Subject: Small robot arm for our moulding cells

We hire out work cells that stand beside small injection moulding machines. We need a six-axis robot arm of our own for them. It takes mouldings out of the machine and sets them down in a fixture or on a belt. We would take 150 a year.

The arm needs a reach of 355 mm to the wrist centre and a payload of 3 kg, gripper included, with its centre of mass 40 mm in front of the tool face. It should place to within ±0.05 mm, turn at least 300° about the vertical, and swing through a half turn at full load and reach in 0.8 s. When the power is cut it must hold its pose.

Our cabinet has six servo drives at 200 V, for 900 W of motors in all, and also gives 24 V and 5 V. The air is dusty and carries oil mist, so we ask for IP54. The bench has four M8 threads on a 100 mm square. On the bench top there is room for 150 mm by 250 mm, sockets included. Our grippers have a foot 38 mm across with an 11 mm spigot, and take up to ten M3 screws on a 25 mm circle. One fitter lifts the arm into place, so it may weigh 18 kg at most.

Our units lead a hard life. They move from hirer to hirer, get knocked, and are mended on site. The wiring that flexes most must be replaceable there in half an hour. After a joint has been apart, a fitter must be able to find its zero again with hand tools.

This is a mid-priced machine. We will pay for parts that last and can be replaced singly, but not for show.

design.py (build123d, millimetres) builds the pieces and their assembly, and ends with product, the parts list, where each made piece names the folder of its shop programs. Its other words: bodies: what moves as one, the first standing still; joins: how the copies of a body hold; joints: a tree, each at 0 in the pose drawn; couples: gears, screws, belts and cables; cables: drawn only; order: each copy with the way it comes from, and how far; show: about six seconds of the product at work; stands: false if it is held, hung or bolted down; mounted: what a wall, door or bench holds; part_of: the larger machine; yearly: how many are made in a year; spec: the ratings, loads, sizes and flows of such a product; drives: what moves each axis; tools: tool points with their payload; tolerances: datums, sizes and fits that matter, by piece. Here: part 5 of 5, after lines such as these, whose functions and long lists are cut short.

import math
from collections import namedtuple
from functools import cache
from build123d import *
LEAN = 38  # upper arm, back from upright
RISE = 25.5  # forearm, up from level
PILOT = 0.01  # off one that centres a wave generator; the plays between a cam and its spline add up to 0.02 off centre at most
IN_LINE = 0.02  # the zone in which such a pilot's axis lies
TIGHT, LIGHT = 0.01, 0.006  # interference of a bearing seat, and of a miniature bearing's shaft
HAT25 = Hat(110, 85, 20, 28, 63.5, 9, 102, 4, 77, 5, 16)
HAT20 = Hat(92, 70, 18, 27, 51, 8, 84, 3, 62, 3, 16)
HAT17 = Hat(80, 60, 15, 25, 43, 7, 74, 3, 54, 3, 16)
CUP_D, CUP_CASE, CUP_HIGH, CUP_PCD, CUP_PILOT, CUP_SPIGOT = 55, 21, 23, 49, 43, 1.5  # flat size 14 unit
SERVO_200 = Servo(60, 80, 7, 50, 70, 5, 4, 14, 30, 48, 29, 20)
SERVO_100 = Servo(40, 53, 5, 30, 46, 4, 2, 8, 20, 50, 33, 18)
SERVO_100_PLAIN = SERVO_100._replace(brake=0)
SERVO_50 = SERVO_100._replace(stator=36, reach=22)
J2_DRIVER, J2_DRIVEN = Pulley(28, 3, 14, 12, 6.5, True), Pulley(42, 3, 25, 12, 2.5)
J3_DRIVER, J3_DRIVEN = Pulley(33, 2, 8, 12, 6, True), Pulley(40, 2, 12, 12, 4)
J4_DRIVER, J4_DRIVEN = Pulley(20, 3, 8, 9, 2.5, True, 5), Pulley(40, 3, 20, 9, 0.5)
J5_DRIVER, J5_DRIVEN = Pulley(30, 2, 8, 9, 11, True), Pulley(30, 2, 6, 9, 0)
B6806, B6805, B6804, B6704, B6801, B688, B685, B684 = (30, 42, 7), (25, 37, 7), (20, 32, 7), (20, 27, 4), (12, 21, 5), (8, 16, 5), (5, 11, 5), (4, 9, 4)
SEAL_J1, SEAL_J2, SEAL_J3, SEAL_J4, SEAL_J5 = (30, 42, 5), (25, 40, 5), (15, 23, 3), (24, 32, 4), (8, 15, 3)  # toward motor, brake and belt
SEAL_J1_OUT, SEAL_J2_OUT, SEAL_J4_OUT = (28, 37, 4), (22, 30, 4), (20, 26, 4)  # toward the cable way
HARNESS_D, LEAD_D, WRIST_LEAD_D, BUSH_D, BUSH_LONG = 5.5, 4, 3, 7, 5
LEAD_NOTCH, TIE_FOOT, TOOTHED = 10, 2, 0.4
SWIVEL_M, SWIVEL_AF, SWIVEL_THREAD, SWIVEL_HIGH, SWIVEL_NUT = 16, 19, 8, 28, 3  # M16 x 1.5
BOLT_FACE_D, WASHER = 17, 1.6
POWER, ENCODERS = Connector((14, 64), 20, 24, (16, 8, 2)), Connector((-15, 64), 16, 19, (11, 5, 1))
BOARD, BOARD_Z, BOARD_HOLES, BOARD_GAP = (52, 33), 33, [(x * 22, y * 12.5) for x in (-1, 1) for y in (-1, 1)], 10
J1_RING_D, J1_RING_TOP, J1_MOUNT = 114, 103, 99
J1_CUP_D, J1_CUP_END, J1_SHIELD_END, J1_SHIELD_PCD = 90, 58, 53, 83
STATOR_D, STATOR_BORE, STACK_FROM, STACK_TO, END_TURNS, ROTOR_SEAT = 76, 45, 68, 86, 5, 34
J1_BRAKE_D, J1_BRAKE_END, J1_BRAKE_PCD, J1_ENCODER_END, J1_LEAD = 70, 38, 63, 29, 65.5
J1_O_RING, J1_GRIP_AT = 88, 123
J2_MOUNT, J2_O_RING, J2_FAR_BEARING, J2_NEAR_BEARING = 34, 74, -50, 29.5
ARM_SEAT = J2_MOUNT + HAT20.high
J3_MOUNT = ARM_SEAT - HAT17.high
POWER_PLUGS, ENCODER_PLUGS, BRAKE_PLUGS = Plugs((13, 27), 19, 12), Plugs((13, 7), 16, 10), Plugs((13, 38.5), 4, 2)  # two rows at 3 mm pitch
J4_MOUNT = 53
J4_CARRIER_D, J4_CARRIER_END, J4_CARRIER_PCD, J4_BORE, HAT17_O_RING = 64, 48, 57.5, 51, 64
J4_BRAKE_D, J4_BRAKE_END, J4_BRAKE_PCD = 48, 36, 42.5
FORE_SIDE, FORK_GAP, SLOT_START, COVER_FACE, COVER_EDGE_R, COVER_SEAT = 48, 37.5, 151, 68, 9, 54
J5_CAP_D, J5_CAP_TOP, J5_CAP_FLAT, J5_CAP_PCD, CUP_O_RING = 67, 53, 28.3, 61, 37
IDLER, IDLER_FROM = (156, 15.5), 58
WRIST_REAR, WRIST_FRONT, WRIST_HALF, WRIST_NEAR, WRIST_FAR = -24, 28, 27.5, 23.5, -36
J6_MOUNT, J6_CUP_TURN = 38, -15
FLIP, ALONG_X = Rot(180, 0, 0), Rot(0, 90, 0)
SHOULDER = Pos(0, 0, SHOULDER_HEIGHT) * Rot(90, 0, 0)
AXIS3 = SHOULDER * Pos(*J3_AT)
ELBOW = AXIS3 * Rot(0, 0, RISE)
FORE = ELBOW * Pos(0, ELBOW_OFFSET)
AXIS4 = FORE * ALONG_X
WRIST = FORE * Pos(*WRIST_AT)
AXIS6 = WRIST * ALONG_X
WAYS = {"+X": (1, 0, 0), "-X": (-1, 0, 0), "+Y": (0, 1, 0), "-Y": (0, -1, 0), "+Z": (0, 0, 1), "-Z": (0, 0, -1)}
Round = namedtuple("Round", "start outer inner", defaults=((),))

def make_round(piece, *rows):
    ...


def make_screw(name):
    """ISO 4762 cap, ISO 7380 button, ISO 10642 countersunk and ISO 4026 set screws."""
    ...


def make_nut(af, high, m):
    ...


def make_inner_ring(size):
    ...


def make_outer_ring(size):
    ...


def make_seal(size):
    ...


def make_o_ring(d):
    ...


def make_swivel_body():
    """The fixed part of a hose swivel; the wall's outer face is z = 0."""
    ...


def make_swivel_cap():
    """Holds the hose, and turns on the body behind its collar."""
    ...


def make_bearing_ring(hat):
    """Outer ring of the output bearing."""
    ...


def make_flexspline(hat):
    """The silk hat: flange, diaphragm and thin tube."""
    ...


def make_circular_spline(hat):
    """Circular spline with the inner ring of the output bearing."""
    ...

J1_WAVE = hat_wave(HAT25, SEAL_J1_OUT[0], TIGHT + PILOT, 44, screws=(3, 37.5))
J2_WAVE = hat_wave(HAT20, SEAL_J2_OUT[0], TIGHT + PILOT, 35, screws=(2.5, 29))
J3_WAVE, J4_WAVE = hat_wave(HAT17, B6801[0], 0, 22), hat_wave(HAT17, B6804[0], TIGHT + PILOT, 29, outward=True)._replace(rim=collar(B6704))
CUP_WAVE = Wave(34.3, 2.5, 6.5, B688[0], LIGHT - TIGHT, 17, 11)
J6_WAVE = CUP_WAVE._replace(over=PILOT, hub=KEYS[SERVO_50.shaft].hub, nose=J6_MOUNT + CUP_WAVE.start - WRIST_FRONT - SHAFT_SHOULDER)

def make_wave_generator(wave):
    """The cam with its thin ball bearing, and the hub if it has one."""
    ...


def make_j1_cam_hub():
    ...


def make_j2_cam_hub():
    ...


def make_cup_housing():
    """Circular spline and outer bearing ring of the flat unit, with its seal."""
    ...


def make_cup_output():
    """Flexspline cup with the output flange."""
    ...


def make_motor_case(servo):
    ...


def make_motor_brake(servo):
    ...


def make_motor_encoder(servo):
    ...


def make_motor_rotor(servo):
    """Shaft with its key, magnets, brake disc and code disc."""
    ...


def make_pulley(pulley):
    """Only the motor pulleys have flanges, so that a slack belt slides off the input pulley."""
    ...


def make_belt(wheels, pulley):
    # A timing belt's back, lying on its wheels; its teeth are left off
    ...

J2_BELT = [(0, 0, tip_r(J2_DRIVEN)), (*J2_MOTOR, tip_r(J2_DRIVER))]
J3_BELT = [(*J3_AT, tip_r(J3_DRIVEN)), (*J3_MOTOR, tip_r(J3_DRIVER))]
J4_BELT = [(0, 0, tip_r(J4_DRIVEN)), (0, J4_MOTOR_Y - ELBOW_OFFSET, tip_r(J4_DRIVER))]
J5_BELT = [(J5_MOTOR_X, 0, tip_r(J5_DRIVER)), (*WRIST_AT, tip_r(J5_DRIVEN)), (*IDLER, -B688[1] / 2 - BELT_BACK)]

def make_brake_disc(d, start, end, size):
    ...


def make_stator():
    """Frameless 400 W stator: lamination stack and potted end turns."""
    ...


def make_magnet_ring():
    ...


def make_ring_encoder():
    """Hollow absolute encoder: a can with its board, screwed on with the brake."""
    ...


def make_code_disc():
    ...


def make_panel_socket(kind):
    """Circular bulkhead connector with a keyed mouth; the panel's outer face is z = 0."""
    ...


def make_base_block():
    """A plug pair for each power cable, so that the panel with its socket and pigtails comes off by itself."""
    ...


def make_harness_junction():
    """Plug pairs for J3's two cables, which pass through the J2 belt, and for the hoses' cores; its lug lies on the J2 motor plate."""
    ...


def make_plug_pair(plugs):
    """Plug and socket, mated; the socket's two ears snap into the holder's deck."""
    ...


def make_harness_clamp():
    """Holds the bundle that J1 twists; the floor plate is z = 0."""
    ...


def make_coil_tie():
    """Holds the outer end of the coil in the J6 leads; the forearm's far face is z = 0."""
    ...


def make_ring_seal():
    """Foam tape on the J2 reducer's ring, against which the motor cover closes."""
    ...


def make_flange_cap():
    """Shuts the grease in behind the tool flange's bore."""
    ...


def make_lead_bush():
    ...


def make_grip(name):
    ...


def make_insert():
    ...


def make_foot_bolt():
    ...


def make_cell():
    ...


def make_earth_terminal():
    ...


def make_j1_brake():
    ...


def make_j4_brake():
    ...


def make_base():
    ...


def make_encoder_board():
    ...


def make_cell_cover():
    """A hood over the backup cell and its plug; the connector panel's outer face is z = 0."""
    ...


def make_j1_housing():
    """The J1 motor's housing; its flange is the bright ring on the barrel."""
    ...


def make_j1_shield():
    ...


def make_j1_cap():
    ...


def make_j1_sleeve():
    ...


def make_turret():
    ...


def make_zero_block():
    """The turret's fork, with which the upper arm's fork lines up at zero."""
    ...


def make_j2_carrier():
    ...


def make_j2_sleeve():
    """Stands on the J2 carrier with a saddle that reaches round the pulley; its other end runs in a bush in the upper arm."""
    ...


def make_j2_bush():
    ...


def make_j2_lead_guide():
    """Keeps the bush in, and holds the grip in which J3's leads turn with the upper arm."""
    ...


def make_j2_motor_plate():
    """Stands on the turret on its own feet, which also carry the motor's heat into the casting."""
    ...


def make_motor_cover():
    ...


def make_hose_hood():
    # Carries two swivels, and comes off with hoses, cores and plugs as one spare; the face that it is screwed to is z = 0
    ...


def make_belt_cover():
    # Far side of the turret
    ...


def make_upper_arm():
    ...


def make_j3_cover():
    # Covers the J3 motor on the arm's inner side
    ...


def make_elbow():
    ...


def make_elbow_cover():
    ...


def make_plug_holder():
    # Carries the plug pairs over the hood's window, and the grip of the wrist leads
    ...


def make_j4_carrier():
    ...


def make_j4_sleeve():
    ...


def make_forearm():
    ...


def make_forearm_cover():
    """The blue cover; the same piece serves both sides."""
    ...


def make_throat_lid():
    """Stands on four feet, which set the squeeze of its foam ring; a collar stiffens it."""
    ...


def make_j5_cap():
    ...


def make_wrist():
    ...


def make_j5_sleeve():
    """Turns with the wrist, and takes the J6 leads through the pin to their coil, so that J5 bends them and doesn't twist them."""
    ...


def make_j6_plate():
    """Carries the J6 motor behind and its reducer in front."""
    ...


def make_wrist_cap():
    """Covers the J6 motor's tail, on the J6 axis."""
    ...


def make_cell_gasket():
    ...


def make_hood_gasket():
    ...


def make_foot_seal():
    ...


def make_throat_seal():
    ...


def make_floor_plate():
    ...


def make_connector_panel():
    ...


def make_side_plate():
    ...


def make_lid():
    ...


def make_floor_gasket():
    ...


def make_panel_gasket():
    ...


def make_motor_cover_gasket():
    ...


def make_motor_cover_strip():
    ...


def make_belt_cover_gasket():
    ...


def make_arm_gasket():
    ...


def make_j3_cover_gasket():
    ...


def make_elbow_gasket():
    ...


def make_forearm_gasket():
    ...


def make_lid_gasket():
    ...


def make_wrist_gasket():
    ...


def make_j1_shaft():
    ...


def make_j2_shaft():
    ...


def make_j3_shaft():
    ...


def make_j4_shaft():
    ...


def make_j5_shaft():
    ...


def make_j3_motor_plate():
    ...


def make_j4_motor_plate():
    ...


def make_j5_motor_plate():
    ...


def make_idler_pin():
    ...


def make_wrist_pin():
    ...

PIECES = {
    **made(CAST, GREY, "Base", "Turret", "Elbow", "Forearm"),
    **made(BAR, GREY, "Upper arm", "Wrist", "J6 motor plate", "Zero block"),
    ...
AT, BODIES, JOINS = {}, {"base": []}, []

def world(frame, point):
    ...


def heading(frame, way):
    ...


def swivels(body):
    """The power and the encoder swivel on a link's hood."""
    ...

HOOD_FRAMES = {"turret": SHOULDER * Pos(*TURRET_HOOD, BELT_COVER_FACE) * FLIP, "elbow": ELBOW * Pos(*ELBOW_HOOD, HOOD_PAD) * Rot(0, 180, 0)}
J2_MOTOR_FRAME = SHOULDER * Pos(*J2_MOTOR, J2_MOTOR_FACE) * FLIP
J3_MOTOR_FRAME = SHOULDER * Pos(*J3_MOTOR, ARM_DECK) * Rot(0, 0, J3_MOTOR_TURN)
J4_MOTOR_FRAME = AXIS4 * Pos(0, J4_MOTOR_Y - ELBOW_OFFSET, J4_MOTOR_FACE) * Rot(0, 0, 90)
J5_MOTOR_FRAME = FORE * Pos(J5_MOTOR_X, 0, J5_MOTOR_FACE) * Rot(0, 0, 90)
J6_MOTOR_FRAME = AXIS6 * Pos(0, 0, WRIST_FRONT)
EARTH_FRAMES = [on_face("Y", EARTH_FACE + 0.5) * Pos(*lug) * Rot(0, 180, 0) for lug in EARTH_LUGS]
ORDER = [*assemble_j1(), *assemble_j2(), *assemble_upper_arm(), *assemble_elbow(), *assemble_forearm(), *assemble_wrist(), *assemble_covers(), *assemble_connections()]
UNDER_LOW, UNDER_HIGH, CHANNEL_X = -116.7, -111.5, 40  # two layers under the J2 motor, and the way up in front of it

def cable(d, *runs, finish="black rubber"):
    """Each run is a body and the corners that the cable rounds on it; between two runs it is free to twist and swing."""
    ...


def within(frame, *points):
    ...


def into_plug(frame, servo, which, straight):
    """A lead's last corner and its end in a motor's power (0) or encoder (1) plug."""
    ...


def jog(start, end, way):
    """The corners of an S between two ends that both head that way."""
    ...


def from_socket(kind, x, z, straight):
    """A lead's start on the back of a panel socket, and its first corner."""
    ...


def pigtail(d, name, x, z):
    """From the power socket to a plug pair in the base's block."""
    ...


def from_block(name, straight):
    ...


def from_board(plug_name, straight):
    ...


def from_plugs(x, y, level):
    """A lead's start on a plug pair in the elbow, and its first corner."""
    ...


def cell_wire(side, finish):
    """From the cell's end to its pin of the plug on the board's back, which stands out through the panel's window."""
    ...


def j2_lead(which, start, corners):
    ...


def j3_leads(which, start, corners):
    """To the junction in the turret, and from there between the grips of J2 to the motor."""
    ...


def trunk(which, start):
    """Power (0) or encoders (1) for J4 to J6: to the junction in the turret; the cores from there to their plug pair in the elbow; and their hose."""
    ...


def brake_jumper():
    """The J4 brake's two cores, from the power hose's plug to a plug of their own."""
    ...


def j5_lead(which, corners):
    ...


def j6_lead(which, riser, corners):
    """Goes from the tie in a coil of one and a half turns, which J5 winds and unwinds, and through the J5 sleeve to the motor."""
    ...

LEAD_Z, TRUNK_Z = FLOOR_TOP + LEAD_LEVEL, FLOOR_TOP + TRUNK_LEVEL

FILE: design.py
CABLES = [
    # The earth pin, the motor cables' earth cores, and the power socket's pigtails
    cable(3, ("base", [*from_socket(POWER, 8, 1, 13.3), *within(EARTH_FRAMES[0], (0, 16, 2), (0, 12, 2))]), finish="green rubber"),
    cable(3, ("base", [*from_socket(POWER, -2.5, 8, 13.3), *within(EARTH_FRAMES[1], (0, 22, 2), (0, 12, 2))]), finish="green rubber"),
    pigtail(LEAD_D, "J1 motor", -6, 3),
    pigtail(2.5, "J1 brake", -7.5, -3),
    pigtail(LEAD_D, "J2", 2.5, -6.5),
    pigtail(LEAD_D, "J3", -3, -6.5),
    pigtail(HARNESS_D, "wrist", 0, 0),
    # J1 motor, J1 brake, J1 encoder, the board's feed, and the cell
    cable(LEAD_D, ("base", jog(from_block("J1 motor", 0)[0], (0, J1_CUP_D / 2 + 2, J1_LEAD), WAYS["-Y"])[:3] + [(0, STATOR_D / 2 - 3, J1_LEAD)])),
    cable(2.5, ("base", jog(from_block("J1 brake", 0)[0], (0, J1_BRAKE_D / 2, 47), WAYS["-Y"]))),
    cable(LEAD_D, ("base", [*from_board("J1", 9), (0, 70, J1_ENCODER_END + 3), (0, 33, J1_ENCODER_END + 3)])),
    cable(LEAD_D, ("base", [*from_socket(ENCODERS, 0, 0, 16), *from_board("socket", 13.4)[::-1]])),
    cell_wire(1, "red rubber"),
    cell_wire(-1, "black rubber"),
    # J2 and J3: motor with brake, and encoder
    j2_lead(0, [*from_block("J2", 12.5), (18.5, 54.5, LEAD_Z)], [(34, UNDER_LOW, -21)]),
    j2_lead(1, [*from_board("J2", 14), (-17, 80, LEAD_Z)], [(34, UNDER_LOW, 22)]),
    *j3_leads(0, [*from_block("J3", 12.5), (7, 54.5, LEAD_Z)], [(31, UNDER_LOW, 9), (47, -92, 9.5)]),
    *j3_leads(1, [*from_board("J3", 14), (-5, 80, LEAD_Z)], [(31, UNDER_LOW, 14), (47, -92, 14)]),
    # J4 to J6: motors with brakes, and encoders
    *trunk(0, [*from_block("wrist", 19), (12.5, 53.5, TRUNK_Z)]),
    *trunk(1, [*from_board("wrist", 12), (-1, 60, TRUNK_Z)]),
    cable(WRIST_LEAD_D, ("elbow", [*from_plugs(19, 27, 17), world(ELBOW, (19, 1.2, 17)), *into_plug(J4_MOTOR_FRAME, SERVO_100_PLAIN, 0, 36)])),
    cable(WRIST_LEAD_D, ("elbow", [*from_plugs(7, 6, 15.5), world(ELBOW, (-11, 2.5, 15.5)), *into_plug(J4_MOTOR_FRAME, SERVO_100_PLAIN, 1, 8)])),
    brake_jumper(),
    cable(2.5, ("elbow", [*from_plugs(*BRAKE_PLUGS.at, 15), *within(FORE, (25, 32.5, 13), (J4_BRAKE_END + 2.5, 32.5, 0), (J4_BRAKE_END + 2.5, J4_BRAKE_D / 2, 0))])),
    j5_lead(0, [(98, 24, 14), (110, 25, 30)]),
    j5_lead(1, [(98, 25, 1)]),
    j6_lead(0, (-3, 3.5), [(7.5, 15), (21, 15)]),
    j6_lead(1, (-6, 1.5), []),
]


def copies(name, piece):
    return [at * piece for at in AT[name]]


if __name__ == "__main__":
    assembly = Compound(children=[
        *copies("J1 motor housing", make_j1_housing()),  # J1 motor housing
        *copies("J1 end shield", make_j1_shield()),  # J1 end shield
        *copies("J1 shaft", make_j1_shaft()),  # J1 shaft
        *copies("J1 output cap", make_j1_cap()),  # J1 output cap
        *copies("Base", make_base()),  # Base
        *copies("J1 stator", make_stator()),  # J1 stator
        *copies("Lead bush", make_lead_bush()),  # Lead bush
        *copies("J1 magnet ring", make_magnet_ring()),  # J1 magnet ring
        *copies("Bearing 6806 outer", make_outer_ring(B6806)),  # Bearing 6806 outer
        *copies("Bearing 6806 inner", make_inner_ring(B6806)),  # Bearing 6806 inner
        *copies("J1 brake", make_j1_brake()),  # J1 brake
        *copies("J1 brake disc", make_brake_disc(J1_BRAKE_D, J1_BRAKE_END, J1_SHIELD_END, B6806)),  # J1 brake disc
        *copies("J1 encoder", make_ring_encoder()),  # J1 encoder
        *copies("J1 code disc", make_code_disc()),  # J1 code disc
        *copies("Shaft seal 30", make_seal(SEAL_J1)),  # Shaft seal 30
        *copies("Shaft seal 28", make_seal(SEAL_J1_OUT)),  # Shaft seal 28
        *copies("J1 cam hub", make_j1_cam_hub()),  # J1 cam hub
        *copies("J1 wave generator", make_wave_generator(J1_WAVE)),  # J1 wave generator
        *copies("O-ring 88", make_o_ring(J1_O_RING)),  # O-ring 88
        *copies("J1 bearing ring", make_bearing_ring(HAT25)),  # J1 bearing ring
        *copies("J1 flexspline", make_flexspline(HAT25)),  # J1 flexspline
        *copies("J1 circular spline", make_circular_spline(HAT25)),  # J1 circular spline
        *copies("J1 sleeve", make_j1_sleeve()),  # J1 sleeve
        *copies("J1 grip", make_grip("J1 grip")),  # J1 grip
        *copies("Turret", make_turret()),  # Turret
        *copies("Foot seal", make_foot_seal()),  # Foot seal
        *copies("J2 carrier", make_j2_carrier()),  # J2 carrier
        *copies("J2 shaft", make_j2_shaft()),  # J2 shaft
        *copies("Bearing 6805 outer", make_outer_ring(B6805)),  # Bearing 6805 outer
        *copies("Bearing 6805 inner", make_inner_ring(B6805)),  # Bearing 6805 inner
        *copies("J2 input pulley", make_pulley(J2_DRIVEN)),  # J2 input pulley
        *copies("J2 cam hub", make_j2_cam_hub()),  # J2 cam hub
        *copies("J2 wave generator", make_wave_generator(J2_WAVE)),  # J2 wave generator
        *copies("O-ring 74", make_o_ring(J2_O_RING)),  # O-ring 74
        *copies("J2 bearing ring", make_bearing_ring(HAT20)),  # J2 bearing ring
        *copies("J2 flexspline", make_flexspline(HAT20)),  # J2 flexspline
        *copies("J2 circular spline", make_circular_spline(HAT20)),  # J2 circular spline
        *copies("Zero block", make_zero_block()),  # Zero block
        *copies("J2 motor plate", make_j2_motor_plate()),  # J2 motor plate
        *copies("J2 motor", make_motor_case(SERVO_200)),  # J2 motor
        *copies("J2 brake", make_motor_brake(SERVO_200)),  # J2 brake
        *copies("J2 encoder", make_motor_encoder(SERVO_200)),  # J2 encoder
        *copies("J2 rotor", make_motor_rotor(SERVO_200)),  # J2 rotor
        *copies("J2 motor pulley", make_pulley(J2_DRIVER)),  # J2 motor pulley
        *copies("J2 belt", make_belt(J2_BELT, J2_DRIVEN)),  # J2 belt
        *copies("Harness junction", make_harness_junction()),  # Harness junction
        *copies("Ring seal", make_ring_seal()),  # Ring seal
        *copies("Motor cover strip", make_motor_cover_strip()),  # Motor cover strip
        *copies("Motor cover gasket", make_motor_cover_gasket()),  # Motor cover gasket
        *copies("J2 motor cover", make_motor_cover()),  # J2 motor cover
        *copies("Upper arm", make_upper_arm()),  # Upper arm
        *copies("J3 shaft", make_j3_shaft()),  # J3 shaft
        *copies("Shaft seal 25", make_seal(SEAL_J2)),  # Shaft seal 25
        *copies("Shaft seal 22", make_seal(SEAL_J2_OUT)),  # Shaft seal 22
        *copies("Shaft seal 15", make_seal(SEAL_J3)),  # Shaft seal 15
        *copies("Bearing 6801 outer", make_outer_ring(B6801)),  # Bearing 6801 outer
        *copies("Bearing 6801 inner", make_inner_ring(B6801)),  # Bearing 6801 inner

        *copies("Bearing 684 outer", make_outer_ring(B684)),  # Bearing 684 outer
        *copies("Bearing 684 inner", make_inner_ring(B684)),  # Bearing 684 inner
        *copies("J3 input pulley", make_pulley(J3_DRIVEN)),  # J3 input pulley
        *copies("J3 wave generator", make_wave_generator(J3_WAVE)),  # J3 wave generator
        *copies("J2 sleeve", make_j2_sleeve()),  # J2 sleeve
        *copies("J2 bush", make_j2_bush()),  # J2 bush
        *copies("J2 lead guide", make_j2_lead_guide()),  # J2 lead guide
        *copies("J2 grip", make_grip("J2 grip")),  # J2 grip
        *copies("Elbow", make_elbow()),  # Elbow
        *copies("J4 carrier", make_j4_carrier()),  # J4 carrier
        *copies("J4 shaft", make_j4_shaft()),  # J4 shaft
        *copies("J3 motor plate", make_j3_motor_plate()),  # J3 motor plate
        *copies("Bearing 6804 outer", make_outer_ring(B6804)),  # Bearing 6804 outer
        *copies("Bearing 6804 inner", make_inner_ring(B6804)),  # Bearing 6804 inner
        *copies("J4 brake", make_j4_brake()),  # J4 brake
        *copies("J4 brake disc", make_brake_disc(J4_BRAKE_D, J4_BRAKE_END, J4_CARRIER_END, B6804)),  # J4 brake disc
        *copies("J4 input pulley", make_pulley(J4_DRIVEN)),  # J4 input pulley
        *copies("J4 wave generator", make_wave_generator(J4_WAVE)),  # J4 wave generator
        *copies("Bearing 6704 outer", make_outer_ring(B6704)),  # Bearing 6704 outer
        *copies("Bearing 6704 inner", make_inner_ring(B6704)),  # Bearing 6704 inner
        *copies("O-ring 64", make_o_ring(HAT17_O_RING)),  # O-ring 64
        *copies("J4 bearing ring", make_bearing_ring(HAT17)),  # J4 bearing ring
        *copies("J4 flexspline", make_flexspline(HAT17)),  # J4 flexspline
        *copies("J4 circular spline", make_circular_spline(HAT17)),  # J4 circular spline
        *copies("J4 motor plate", make_j4_motor_plate()),  # J4 motor plate
        *copies("J4 motor", make_motor_case(SERVO_100_PLAIN)),  # J4 motor
        *copies("J4 encoder", make_motor_encoder(SERVO_100_PLAIN)),  # J4 encoder
        *copies("J4 rotor", make_motor_rotor(SERVO_100_PLAIN)),  # J4 rotor
        *copies("J4 motor pulley", make_pulley(J4_DRIVER)),  # J4 motor pulley
        *copies("J4 belt", make_belt(J4_BELT, J4_DRIVEN)),  # J4 belt
        *copies("J3 bearing ring", make_bearing_ring(HAT17)),  # J3 bearing ring
        *copies("J3 flexspline", make_flexspline(HAT17)),  # J3 flexspline
        *copies("J3 circular spline", make_circular_spline(HAT17)),  # J3 circular spline
        *copies("Plug holder", make_plug_holder()),  # Plug holder
        *copies("Power plug pair", make_plug_pair(POWER_PLUGS)),  # Power plug pair
        *copies("Encoder plug pair", make_plug_pair(ENCODER_PLUGS)),  # Encoder plug pair
        *copies("Brake plug pair", make_plug_pair(BRAKE_PLUGS)),  # Brake plug pair
        *copies("J3 motor", make_motor_case(SERVO_100)),  # J3 motor
        *copies("J3 brake", make_motor_brake(SERVO_100)),  # J3 brake
        *copies("J3 encoder", make_motor_encoder(SERVO_100)),  # J3 encoder
        *copies("J3 rotor", make_motor_rotor(SERVO_100)),  # J3 rotor
        *copies("J3 motor pulley", make_pulley(J3_DRIVER)),  # J3 motor pulley
        *copies("J3 belt", make_belt(J3_BELT, J3_DRIVEN)),  # J3 belt
        *copies("Forearm", make_forearm()),  # Forearm
        *copies("J4 sleeve", make_j4_sleeve()),  # J4 sleeve
        *copies("Shaft seal 24", make_seal(SEAL_J4)),  # Shaft seal 24
        *copies("Shaft seal 20", make_seal(SEAL_J4_OUT)),  # Shaft seal 20
        *copies("J4 grip", make_grip("J4 grip")),  # J4 grip
        *copies("Throat seal", make_throat_seal()),  # Throat seal
        *copies("Throat lid", make_throat_lid()),  # Throat lid
        *copies("Wrist", make_wrist()),  # Wrist
        *copies("J5 cap", make_j5_cap()),  # J5 cap
        *copies("J5 shaft", make_j5_shaft()),  # J5 shaft
        *copies("Wrist pin", make_wrist_pin()),  # Wrist pin
        *copies("Wrist reducer output", make_cup_output()),  # Wrist reducer output
        *copies("Idler pin", make_idler_pin()),  # Idler pin
        *copies("Bearing 688 outer", make_outer_ring(B688)),  # Bearing 688 outer
        *copies("Bearing 688 inner", make_inner_ring(B688)),  # Bearing 688 inner
        *copies("Dowel", make_round(Round(0, [(3, 10)]))),  # Dowel
        *copies("Wrist gasket", make_wrist_gasket()),  # Wrist gasket
        *copies("Wrist cap", make_wrist_cap()),  # Wrist cap
        *copies("Sealed bearing 6805 outer", make_outer_ring(B6805)),  # Sealed bearing 6805 outer
        *copies("Sealed bearing 6805 inner", make_inner_ring(B6805)),  # Sealed bearing 6805 inner
        *copies("J5 sleeve", make_j5_sleeve()),  # J5 sleeve
        *copies("Coil tie", make_coil_tie()),  # Coil tie
        *copies("Shaft seal 8", make_seal(SEAL_J5)),  # Shaft seal 8
        *copies("J5 input pulley", make_pulley(J5_DRIVEN)),  # J5 input pulley
        *copies("J5 motor pulley", make_pulley(J5_DRIVER)),  # J5 motor pulley
        *copies("Wrist wave generator", make_wave_generator(CUP_WAVE)),  # Wrist wave generator
        *copies("J6 wave generator", make_wave_generator(J6_WAVE)),  # J6 wave generator
        *copies("O-ring 37", make_o_ring(CUP_O_RING)),  # O-ring 37
        *copies("Wrist reducer housing", make_cup_housing()),  # Wrist reducer housing
        *copies("Bearing 685 outer", make_outer_ring(B685)),  # Bearing 685 outer
        *copies("Bearing 685 inner", make_inner_ring(B685)),  # Bearing 685 inner
        *copies("J6 motor plate", make_j6_plate()),  # J6 motor plate
        *copies("Wrist motor", make_motor_case(SERVO_50)),  # Wrist motor
        *copies("Wrist brake", make_motor_brake(SERVO_50)),  # Wrist brake
        *copies("Wrist encoder", make_motor_encoder(SERVO_50)),  # Wrist encoder
        *copies("Wrist rotor", make_motor_rotor(SERVO_50)),  # Wrist rotor
        *copies("Flange cap", make_flange_cap()),  # Flange cap
        *copies("J5 motor plate", make_j5_motor_plate()),  # J5 motor plate
        *copies("J5 belt", make_belt(J5_BELT, J5_DRIVEN)),  # J5 belt
        *copies("J2 belt cover", make_belt_cover()),  # J2 belt cover
        *copies("Forearm gasket", make_forearm_gasket()),  # Forearm gasket
        *copies("Forearm cover", make_forearm_cover()),  # Forearm cover
        *copies("Lid gasket", make_lid_gasket()),  # Lid gasket
        *copies("Forearm lid", make_lid()),  # Forearm lid
        *copies("Elbow gasket", make_elbow_gasket()),  # Elbow gasket
        *copies("Elbow cover", make_elbow_cover()),  # Elbow cover
        *copies("J3 cover gasket", make_j3_cover_gasket()),  # J3 cover gasket
        *copies("J3 motor cover", make_j3_cover()),  # J3 motor cover
        *copies("Arm gasket", make_arm_gasket()),  # Arm gasket
        *copies("Side plate", make_side_plate()),  # Side plate
        *copies("Belt cover gasket", make_belt_cover_gasket()),  # Belt cover gasket
        *copies("Insert", make_insert()),  # Insert
        *copies("Hood gasket", make_hood_gasket()),  # Hood gasket
        *copies("Hose hood", make_hose_hood()),  # Hose hood
        *copies("Swivel body", make_swivel_body()),  # Swivel body
        *copies("Swivel cap", make_swivel_cap()),  # Swivel cap
        *copies("Swivel nut", make_nut(SWIVEL_AF, SWIVEL_NUT, SWIVEL_M)),  # Swivel nut
        *copies("Core grip", make_grip("Core grip")),  # Core grip
        *copies("Base plug block", make_base_block()),  # Base plug block
        *copies("Connector panel", make_connector_panel()),  # Connector panel
        *copies("Floor plate", make_floor_plate()),  # Floor plate
        *copies("Board standoff", make_round(Round(0, [(4.2, BOARD_GAP)], [(3, BOARD_GAP)]))),  # Board standoff
        *copies("Toothed washer", make_round(Round(0, [(8, 0.5)], [(4.3, 0.5)]))),  # Toothed washer
        *copies("Toothed washer M3", make_round(Round(0, [(6, TOOTHED)], [(3.2, TOOTHED)]))),  # Toothed washer M3
        *copies("Earth terminal", make_earth_terminal()),  # Earth terminal
        *copies("Panel gasket", make_panel_gasket()),  # Panel gasket
        *copies("Power socket", make_panel_socket(POWER)),  # Power socket
        *copies("Encoder socket", make_panel_socket(ENCODERS)),  # Encoder socket
        *copies("Power socket nut", make_nut(POWER.nut, 3, POWER.thread)),  # Power socket nut
        *copies("Encoder socket nut", make_nut(ENCODERS.nut, 3, ENCODERS.thread)),  # Encoder socket nut
        *copies("Encoder board", make_encoder_board()),  # Encoder board
        *copies("Backup cell", make_cell()),  # Backup cell
        *copies("Cell gasket", make_cell_gasket()),  # Cell gasket
        *copies("Cell cover", make_cell_cover()),  # Cell cover
        *copies("Floor gasket", make_floor_gasket()),  # Floor gasket
        *copies("Harness clamp", make_harness_clamp()),  # Harness clamp
        *copies("Nut M3", make_nut(5.5, 2.4, 3)),  # Nut M3
        *copies("Foot washer", make_round(Round(0, [(16, WASHER)], [(8.4, WASHER)]))),  # Foot washer
        *copies("Foot bolt", make_foot_bolt()),  # Foot bolt
        *copies("Button screw M3x10", make_screw("ISO7380 M3x10")),  # Button screw M3x10
        *copies("Button screw M3x12", make_screw("ISO7380 M3x12")),  # Button screw M3x12
        *copies("Button screw M3x20", make_screw("ISO7380 M3x20")),  # Button screw M3x20
        *copies("Button screw M3x4", make_screw("ISO7380 M3x4")),  # Button screw M3x4
        *copies("Button screw M3x8", make_screw("ISO7380 M3x8")),  # Button screw M3x8
        *copies("Button screw M4x10", make_screw("ISO7380 M4x10")),  # Button screw M4x10
        *copies("Button screw M4x8", make_screw("ISO7380 M4x8")),  # Button screw M4x8
        *copies("Cap screw M2.5x10", make_screw("ISO4762 M2.5x10")),  # Cap screw M2.5x10
        *copies("Cap screw M2.5x12", make_screw("ISO4762 M2.5x12")),  # Cap screw M2.5x12
        *copies("Cap screw M2.5x30", make_screw("ISO4762 M2.5x30")),  # Cap screw M2.5x30
        *copies("Cap screw M2.5x6", make_screw("ISO4762 M2.5x6")),  # Cap screw M2.5x6
        *copies("Cap screw M3x10", make_screw("ISO4762 M3x10")),  # Cap screw M3x10
        *copies("Cap screw M3x12", make_screw("ISO4762 M3x12")),  # Cap screw M3x12
        *copies("Cap screw M3x16", make_screw("ISO4762 M3x16")),  # Cap screw M3x16
        *copies("Cap screw M3x20", make_screw("ISO4762 M3x20")),  # Cap screw M3x20
        *copies("Cap screw M3x22", make_screw("ISO4762 M3x22")),  # Cap screw M3x22
        *copies("Cap screw M3x25", make_screw("ISO4762 M3x25")),  # Cap screw M3x25
        *copies("Cap screw M3x30", make_screw("ISO4762 M3x30")),  # Cap screw M3x30
        *copies("Cap screw M3x35", make_screw("ISO4762 M3x35")),  # Cap screw M3x35
        *copies("Cap screw M3x6", make_screw("ISO4762 M3x6")),  # Cap screw M3x6
        *copies("Cap screw M3x8", make_screw("ISO4762 M3x8")),  # Cap screw M3x8
        *copies("Cap screw M4x10", make_screw("ISO4762 M4x10")),  # Cap screw M4x10
        *copies("Cap screw M4x35", make_screw("ISO4762 M4x35")),  # Cap screw M4x35
        *copies("Cap screw M5x16", make_screw("ISO4762 M5x16")),  # Cap screw M5x16
        *copies("Cap screw M5x20", make_screw("ISO4762 M5x20")),  # Cap screw M5x20
        *copies("Set screw M3x4", make_screw("ISO4026 M3x4")),  # Set screw M3x4
        *copies("Sunk screw M3x10", make_screw("ISO10642 M3x10")),  # Sunk screw M3x10
    ])

# ---------------------------------------------------------------- the product


def hinge(name, on, moves, frame, travel=None):
    return {"name": name, "type": "hinge", "on": on, "moves": moves, "at": world(frame, (0, 0, 0)), "axis": heading(frame, "+Z"), **({"range": travel} if travel else {})}


def from_pose(low, high, drawn):
    return [low - drawn, high - drawn]


def geared(rotor, joint, ratio, wave, output):
    return {"follows": rotor, "drive": joint, "ratio": ratio, "between": [wave, output], "unit": True}


def belted(joint):
    return {"follows": f"{joint} rotor", "drive": f"{joint} input", "between": [f"{joint} motor pulley-1", f"{joint} input pulley-1"], "belt": f"{joint} belt-1"}


def drive(joint, stator, rotor, rated, peak, speed):
    return {"joint": joint, "by": [stator, rotor], "rated": rated, "peak": peak, "speed": speed, "brake": True}


def centring(*faces):
    """Round faces (diameter, level, band) that centre a wave generator, and are held closer than the shop's usual cut."""
    return {"general": "ISO 2768-mK", "features": [{"at": [0, 0, z], "d": d, "size": band, "position": IN_LINE} for d, z, band in faces]}


TOOL_POINT = world(AXIS6, (0, 0, J6_MOUNT + CUP_HIGH))

product = {
    "name": "Umini six-axis bench robot, 355 mm, 3 kg",
    "yearly": 150,
    "pieces": PIECES,
    "bodies": BODIES,
    "joins": JOINS,
    "tolerances": {
        "J1 motor housing": centring((STATOR_D, J1_CUP_END + 2, "H6")),
        "J1 end shield": centring((STATOR_D + TIGHT, J1_CUP_END + 2, "js7")),
        "J4 carrier": centring((J4_CARRIER_D - PILOT, J4_CARRIER_END + 2, [-PILOT, PILOT])),
        "J6 motor plate": centring((SERVO_50.pilot, WRIST_FRONT + 2, "H6"), (CUP_PILOT - PILOT, J6_MOUNT + 0.5, [-0.03, 0])),
    },
    # The ranges are the controller's limits, from each axis's zero. Within them it also keeps the links apart: with J2 below -95 the elbow
    # can meet the turret, and with J3 below -50 the forearm, turned by J4, can meet the upper arm.
    "joints": [
        hinge("J1", "base", "turret", Pos(0, 0, J1_MOUNT + 11), from_pose(-175, 175, 90)),
        hinge("J2", "turret", "upper arm", SHOULDER * Pos(0, 0, J2_MOUNT + 10), from_pose(-121, 90, LEAN)),
        hinge("J3", "upper arm", "elbow", AXIS3 * Pos(0, 0, J3_MOUNT + 9), from_pose(-55, 164, RISE - LEAN)),
        hinge("J4", "elbow", "forearm", AXIS4 * Pos(0, 0, J4_MOUNT + 9), from_pose(-166.6, 166.6, 0)),
        hinge("J5", "forearm", "wrist", WRIST, from_pose(-41.5, 211, 90)),
        hinge("J6", "wrist", "flange", AXIS6 * Pos(0, 0, J6_MOUNT + 16), from_pose(-360, 360, 0)),
        hinge("J1 rotor", "base", "J1 rotor", Pos(0, 0, STACK_TO)),
        hinge("J2 input", "turret", "J2 input", SHOULDER),
        hinge("J2 rotor", "turret", "J2 rotor", J2_MOTOR_FRAME * FLIP),
        hinge("J3 input", "upper arm", "J3 input", AXIS3 * Pos(0, 0, ARM_SEAT + 5)),
        hinge("J3 rotor", "upper arm", "J3 rotor", J3_MOTOR_FRAME),
        hinge("J4 input", "elbow", "J4 input", AXIS4 * Pos(0, 0, J4_MOUNT)),
        hinge("J4 rotor", "elbow", "J4 rotor", J4_MOTOR_FRAME),
        hinge("J5 input", "forearm", "J5 input", WRIST * Pos(0, 0, FORE_SIDE)),
        hinge("J5 rotor", "forearm", "J5 rotor", J5_MOTOR_FRAME),
        hinge("J5 idler", "forearm", "J5 idler", FORE * Pos(*IDLER, IDLER_FROM + 2.5)),
        hinge("J6 rotor", "wrist", "J6 rotor", J6_MOTOR_FRAME),
        *[hinge(name, body, name, at * Pos(0, 0, 10)) for body in HOOD_FRAMES for name, at in swivels(body).items()],
    ],
    "couples": [
        geared("J1 rotor", "J1", 81, "J1 wave generator-1", "J1 circular spline-1"),
        geared("J2 input", "J2", 81, "J2 wave generator-1", "J2 circular spline-1"),
        geared("J3 input", "J3", -100, "J3 wave generator-1", "J3 flexspline-1"),
        geared("J4 input", "J4", 51, "J4 wave generator-1", "J4 circular spline-1"),
        geared("J5 input", "J5", -50, "Wrist wave generator-1", "Wrist reducer output-1"),
        geared("J6 rotor", "J6", -50, "J6 wave generator-1", "Wrist reducer output-2"),
        *[belted(joint) for joint in ("J2", "J3", "J4", "J5")],
        {"follows": "J5 idler", "drive": "J5 input", "between": ["Bearing 688 outer-1", "J5 input pulley-1"], "belt": "J5 belt-1", "crossed": True},
    ],
    "drives": [  # the ratings are the reducers', which are under what motor and ratio give
        drive("J1", "J1 stator-1", "J1 magnet ring-1", 63, 137, 370),
        drive("J2", "J2 motor-1", "J2 rotor-1", 34, 74, 246.9),
        drive("J3", "J3 motor-1", "J3 rotor-1", 24, 54, 247.5),
        drive("J4", "J4 motor-1", "J4 rotor-1", 16, 34, 294),
        drive("J5", "Wrist motor-2", "Wrist rotor-2", 3.7, 12, 600),
        drive("J6", "Wrist motor-1", "Wrist rotor-1", 3.7, 12, 600),
    ],
    "tools": [{"on": "Wrist reducer output-2", "at": TOOL_POINT, "payload_kg": 3}],
    # Rails, all from the cabinet: 200 V three-phase from each of six servo drives (peak: J1 9 A, J2 5 A, J3 and J4 3 A, J5 and J6 2 A);
    # 24 V 1.6 A for the six brakes; 5 V 0.6 A for the six encoders. The cell in the base gives 3.6 V 0.1 mA to their turn counters.
    # Each motor has its own fused drive; the brakes of J1, J2 and J3 have an output each, and those of J4 to J6 share one (0.7 A).
    # The four brake returns are joined behind the power socket, so that it carries eighteen phases, four brake outputs, one return and earth.
    # Counted in the list's order: 3 to 7 go from the power socket to the base's plug block, and from there 8 to the J1 motor, 9 to its brake,
    # 14 to J2, 16 and 17 through the junction to J3, and 20 and 21 through the junction to the elbow's power plug pair. From that 26 goes to the
    # J4 motor, 30 to J5 and 32 to J6; 28 and 29 go through a plug pair of their own to the J4 brake. 1 takes the socket's earth pin to one lug
    # of the base. Each motor's cable has an earth core, which bonds its link across the bearings; they are gathered behind the socket, and go as 2 to the other lug.
    # Each encoder goes to its drive's input through the board and 11: 10 J1, 15 J2, 18 and 19 J3, and 23 and 24 to the elbow's encoder plug pair,
    # from which 27 goes to J4, 31 to J5 and 33 to J6. 12 and 13 are the cell's wires. All but these and the earth wires are multi-core.
    # 7, 20 and 21 have twelve 300 V FEP cores: nine phases and a brake pair of 0.25 mm2 (1.05 across) and an earth of 0.5 mm2, which pack into 4.5 and
    # are 5 over their screen; the wrist's earth path has 0.09 ohm. 23 and 24 have five pairs of 0.14 mm2.
    # No cable that twists has a jacket: they are loose, fine-stranded cores in a braid, with a grip at each end of the run. In J1, J2 and J4 they
    # are laid with 5% of slack, of which the twist takes up 2% at most. Outside, 21 and 24 lie loose in the hoses 22 and 25, which turn in their
    # swivels and so only bend; the cores twist by 150 degrees each way at most, over 0.42 m or more. Hoods, hoses and cores unplug as one spare.
    # Leads are threaded before their plug housings go on. Their slack, the service loops at the plugs, and the ties between the grips are left off
    # The cabinet's two-channel stop circuit cuts the drives and the 24 V, so that the brakes close.
    "cables": CABLES,
    "order": ORDER,
    "show": [
        {"move": {"J1": 25, "J2": -68, "J3": 62, "J5": -20}, "seconds": 1.1},
        {"move": {"J4": 90, "J5": 35, "J6": -90}, "seconds": 0.8},
        {"move": {"J1": -45, "J2": -20, "J3": 15, "J4": 0, "J5": -60, "J6": 0}, "seconds": 1.1},
        {"move": {"J1": -155, "J2": -95, "J3": 35, "J5": -55, "J6": 180}, "seconds": 1.4},
        {"move": {"J2": -60, "J3": 35, "J5": -90}, "seconds": 0.6},
        {"move": {"J1": 0, "J2": 0, "J3": 0, "J5": 0, "J6": 0}, "seconds": 1.4},
    ],
    "stands": False,
    "mounted": ["Base-1"],
    "part_of": "moulding machine's work cell",
    "spec": {"grams": 14600, "watts": 900, "volts": 200, "ip": 54, "mates": [["Base-1", "holes 100"], ["Wrist reducer output-2", "PCD 25"]]},
}
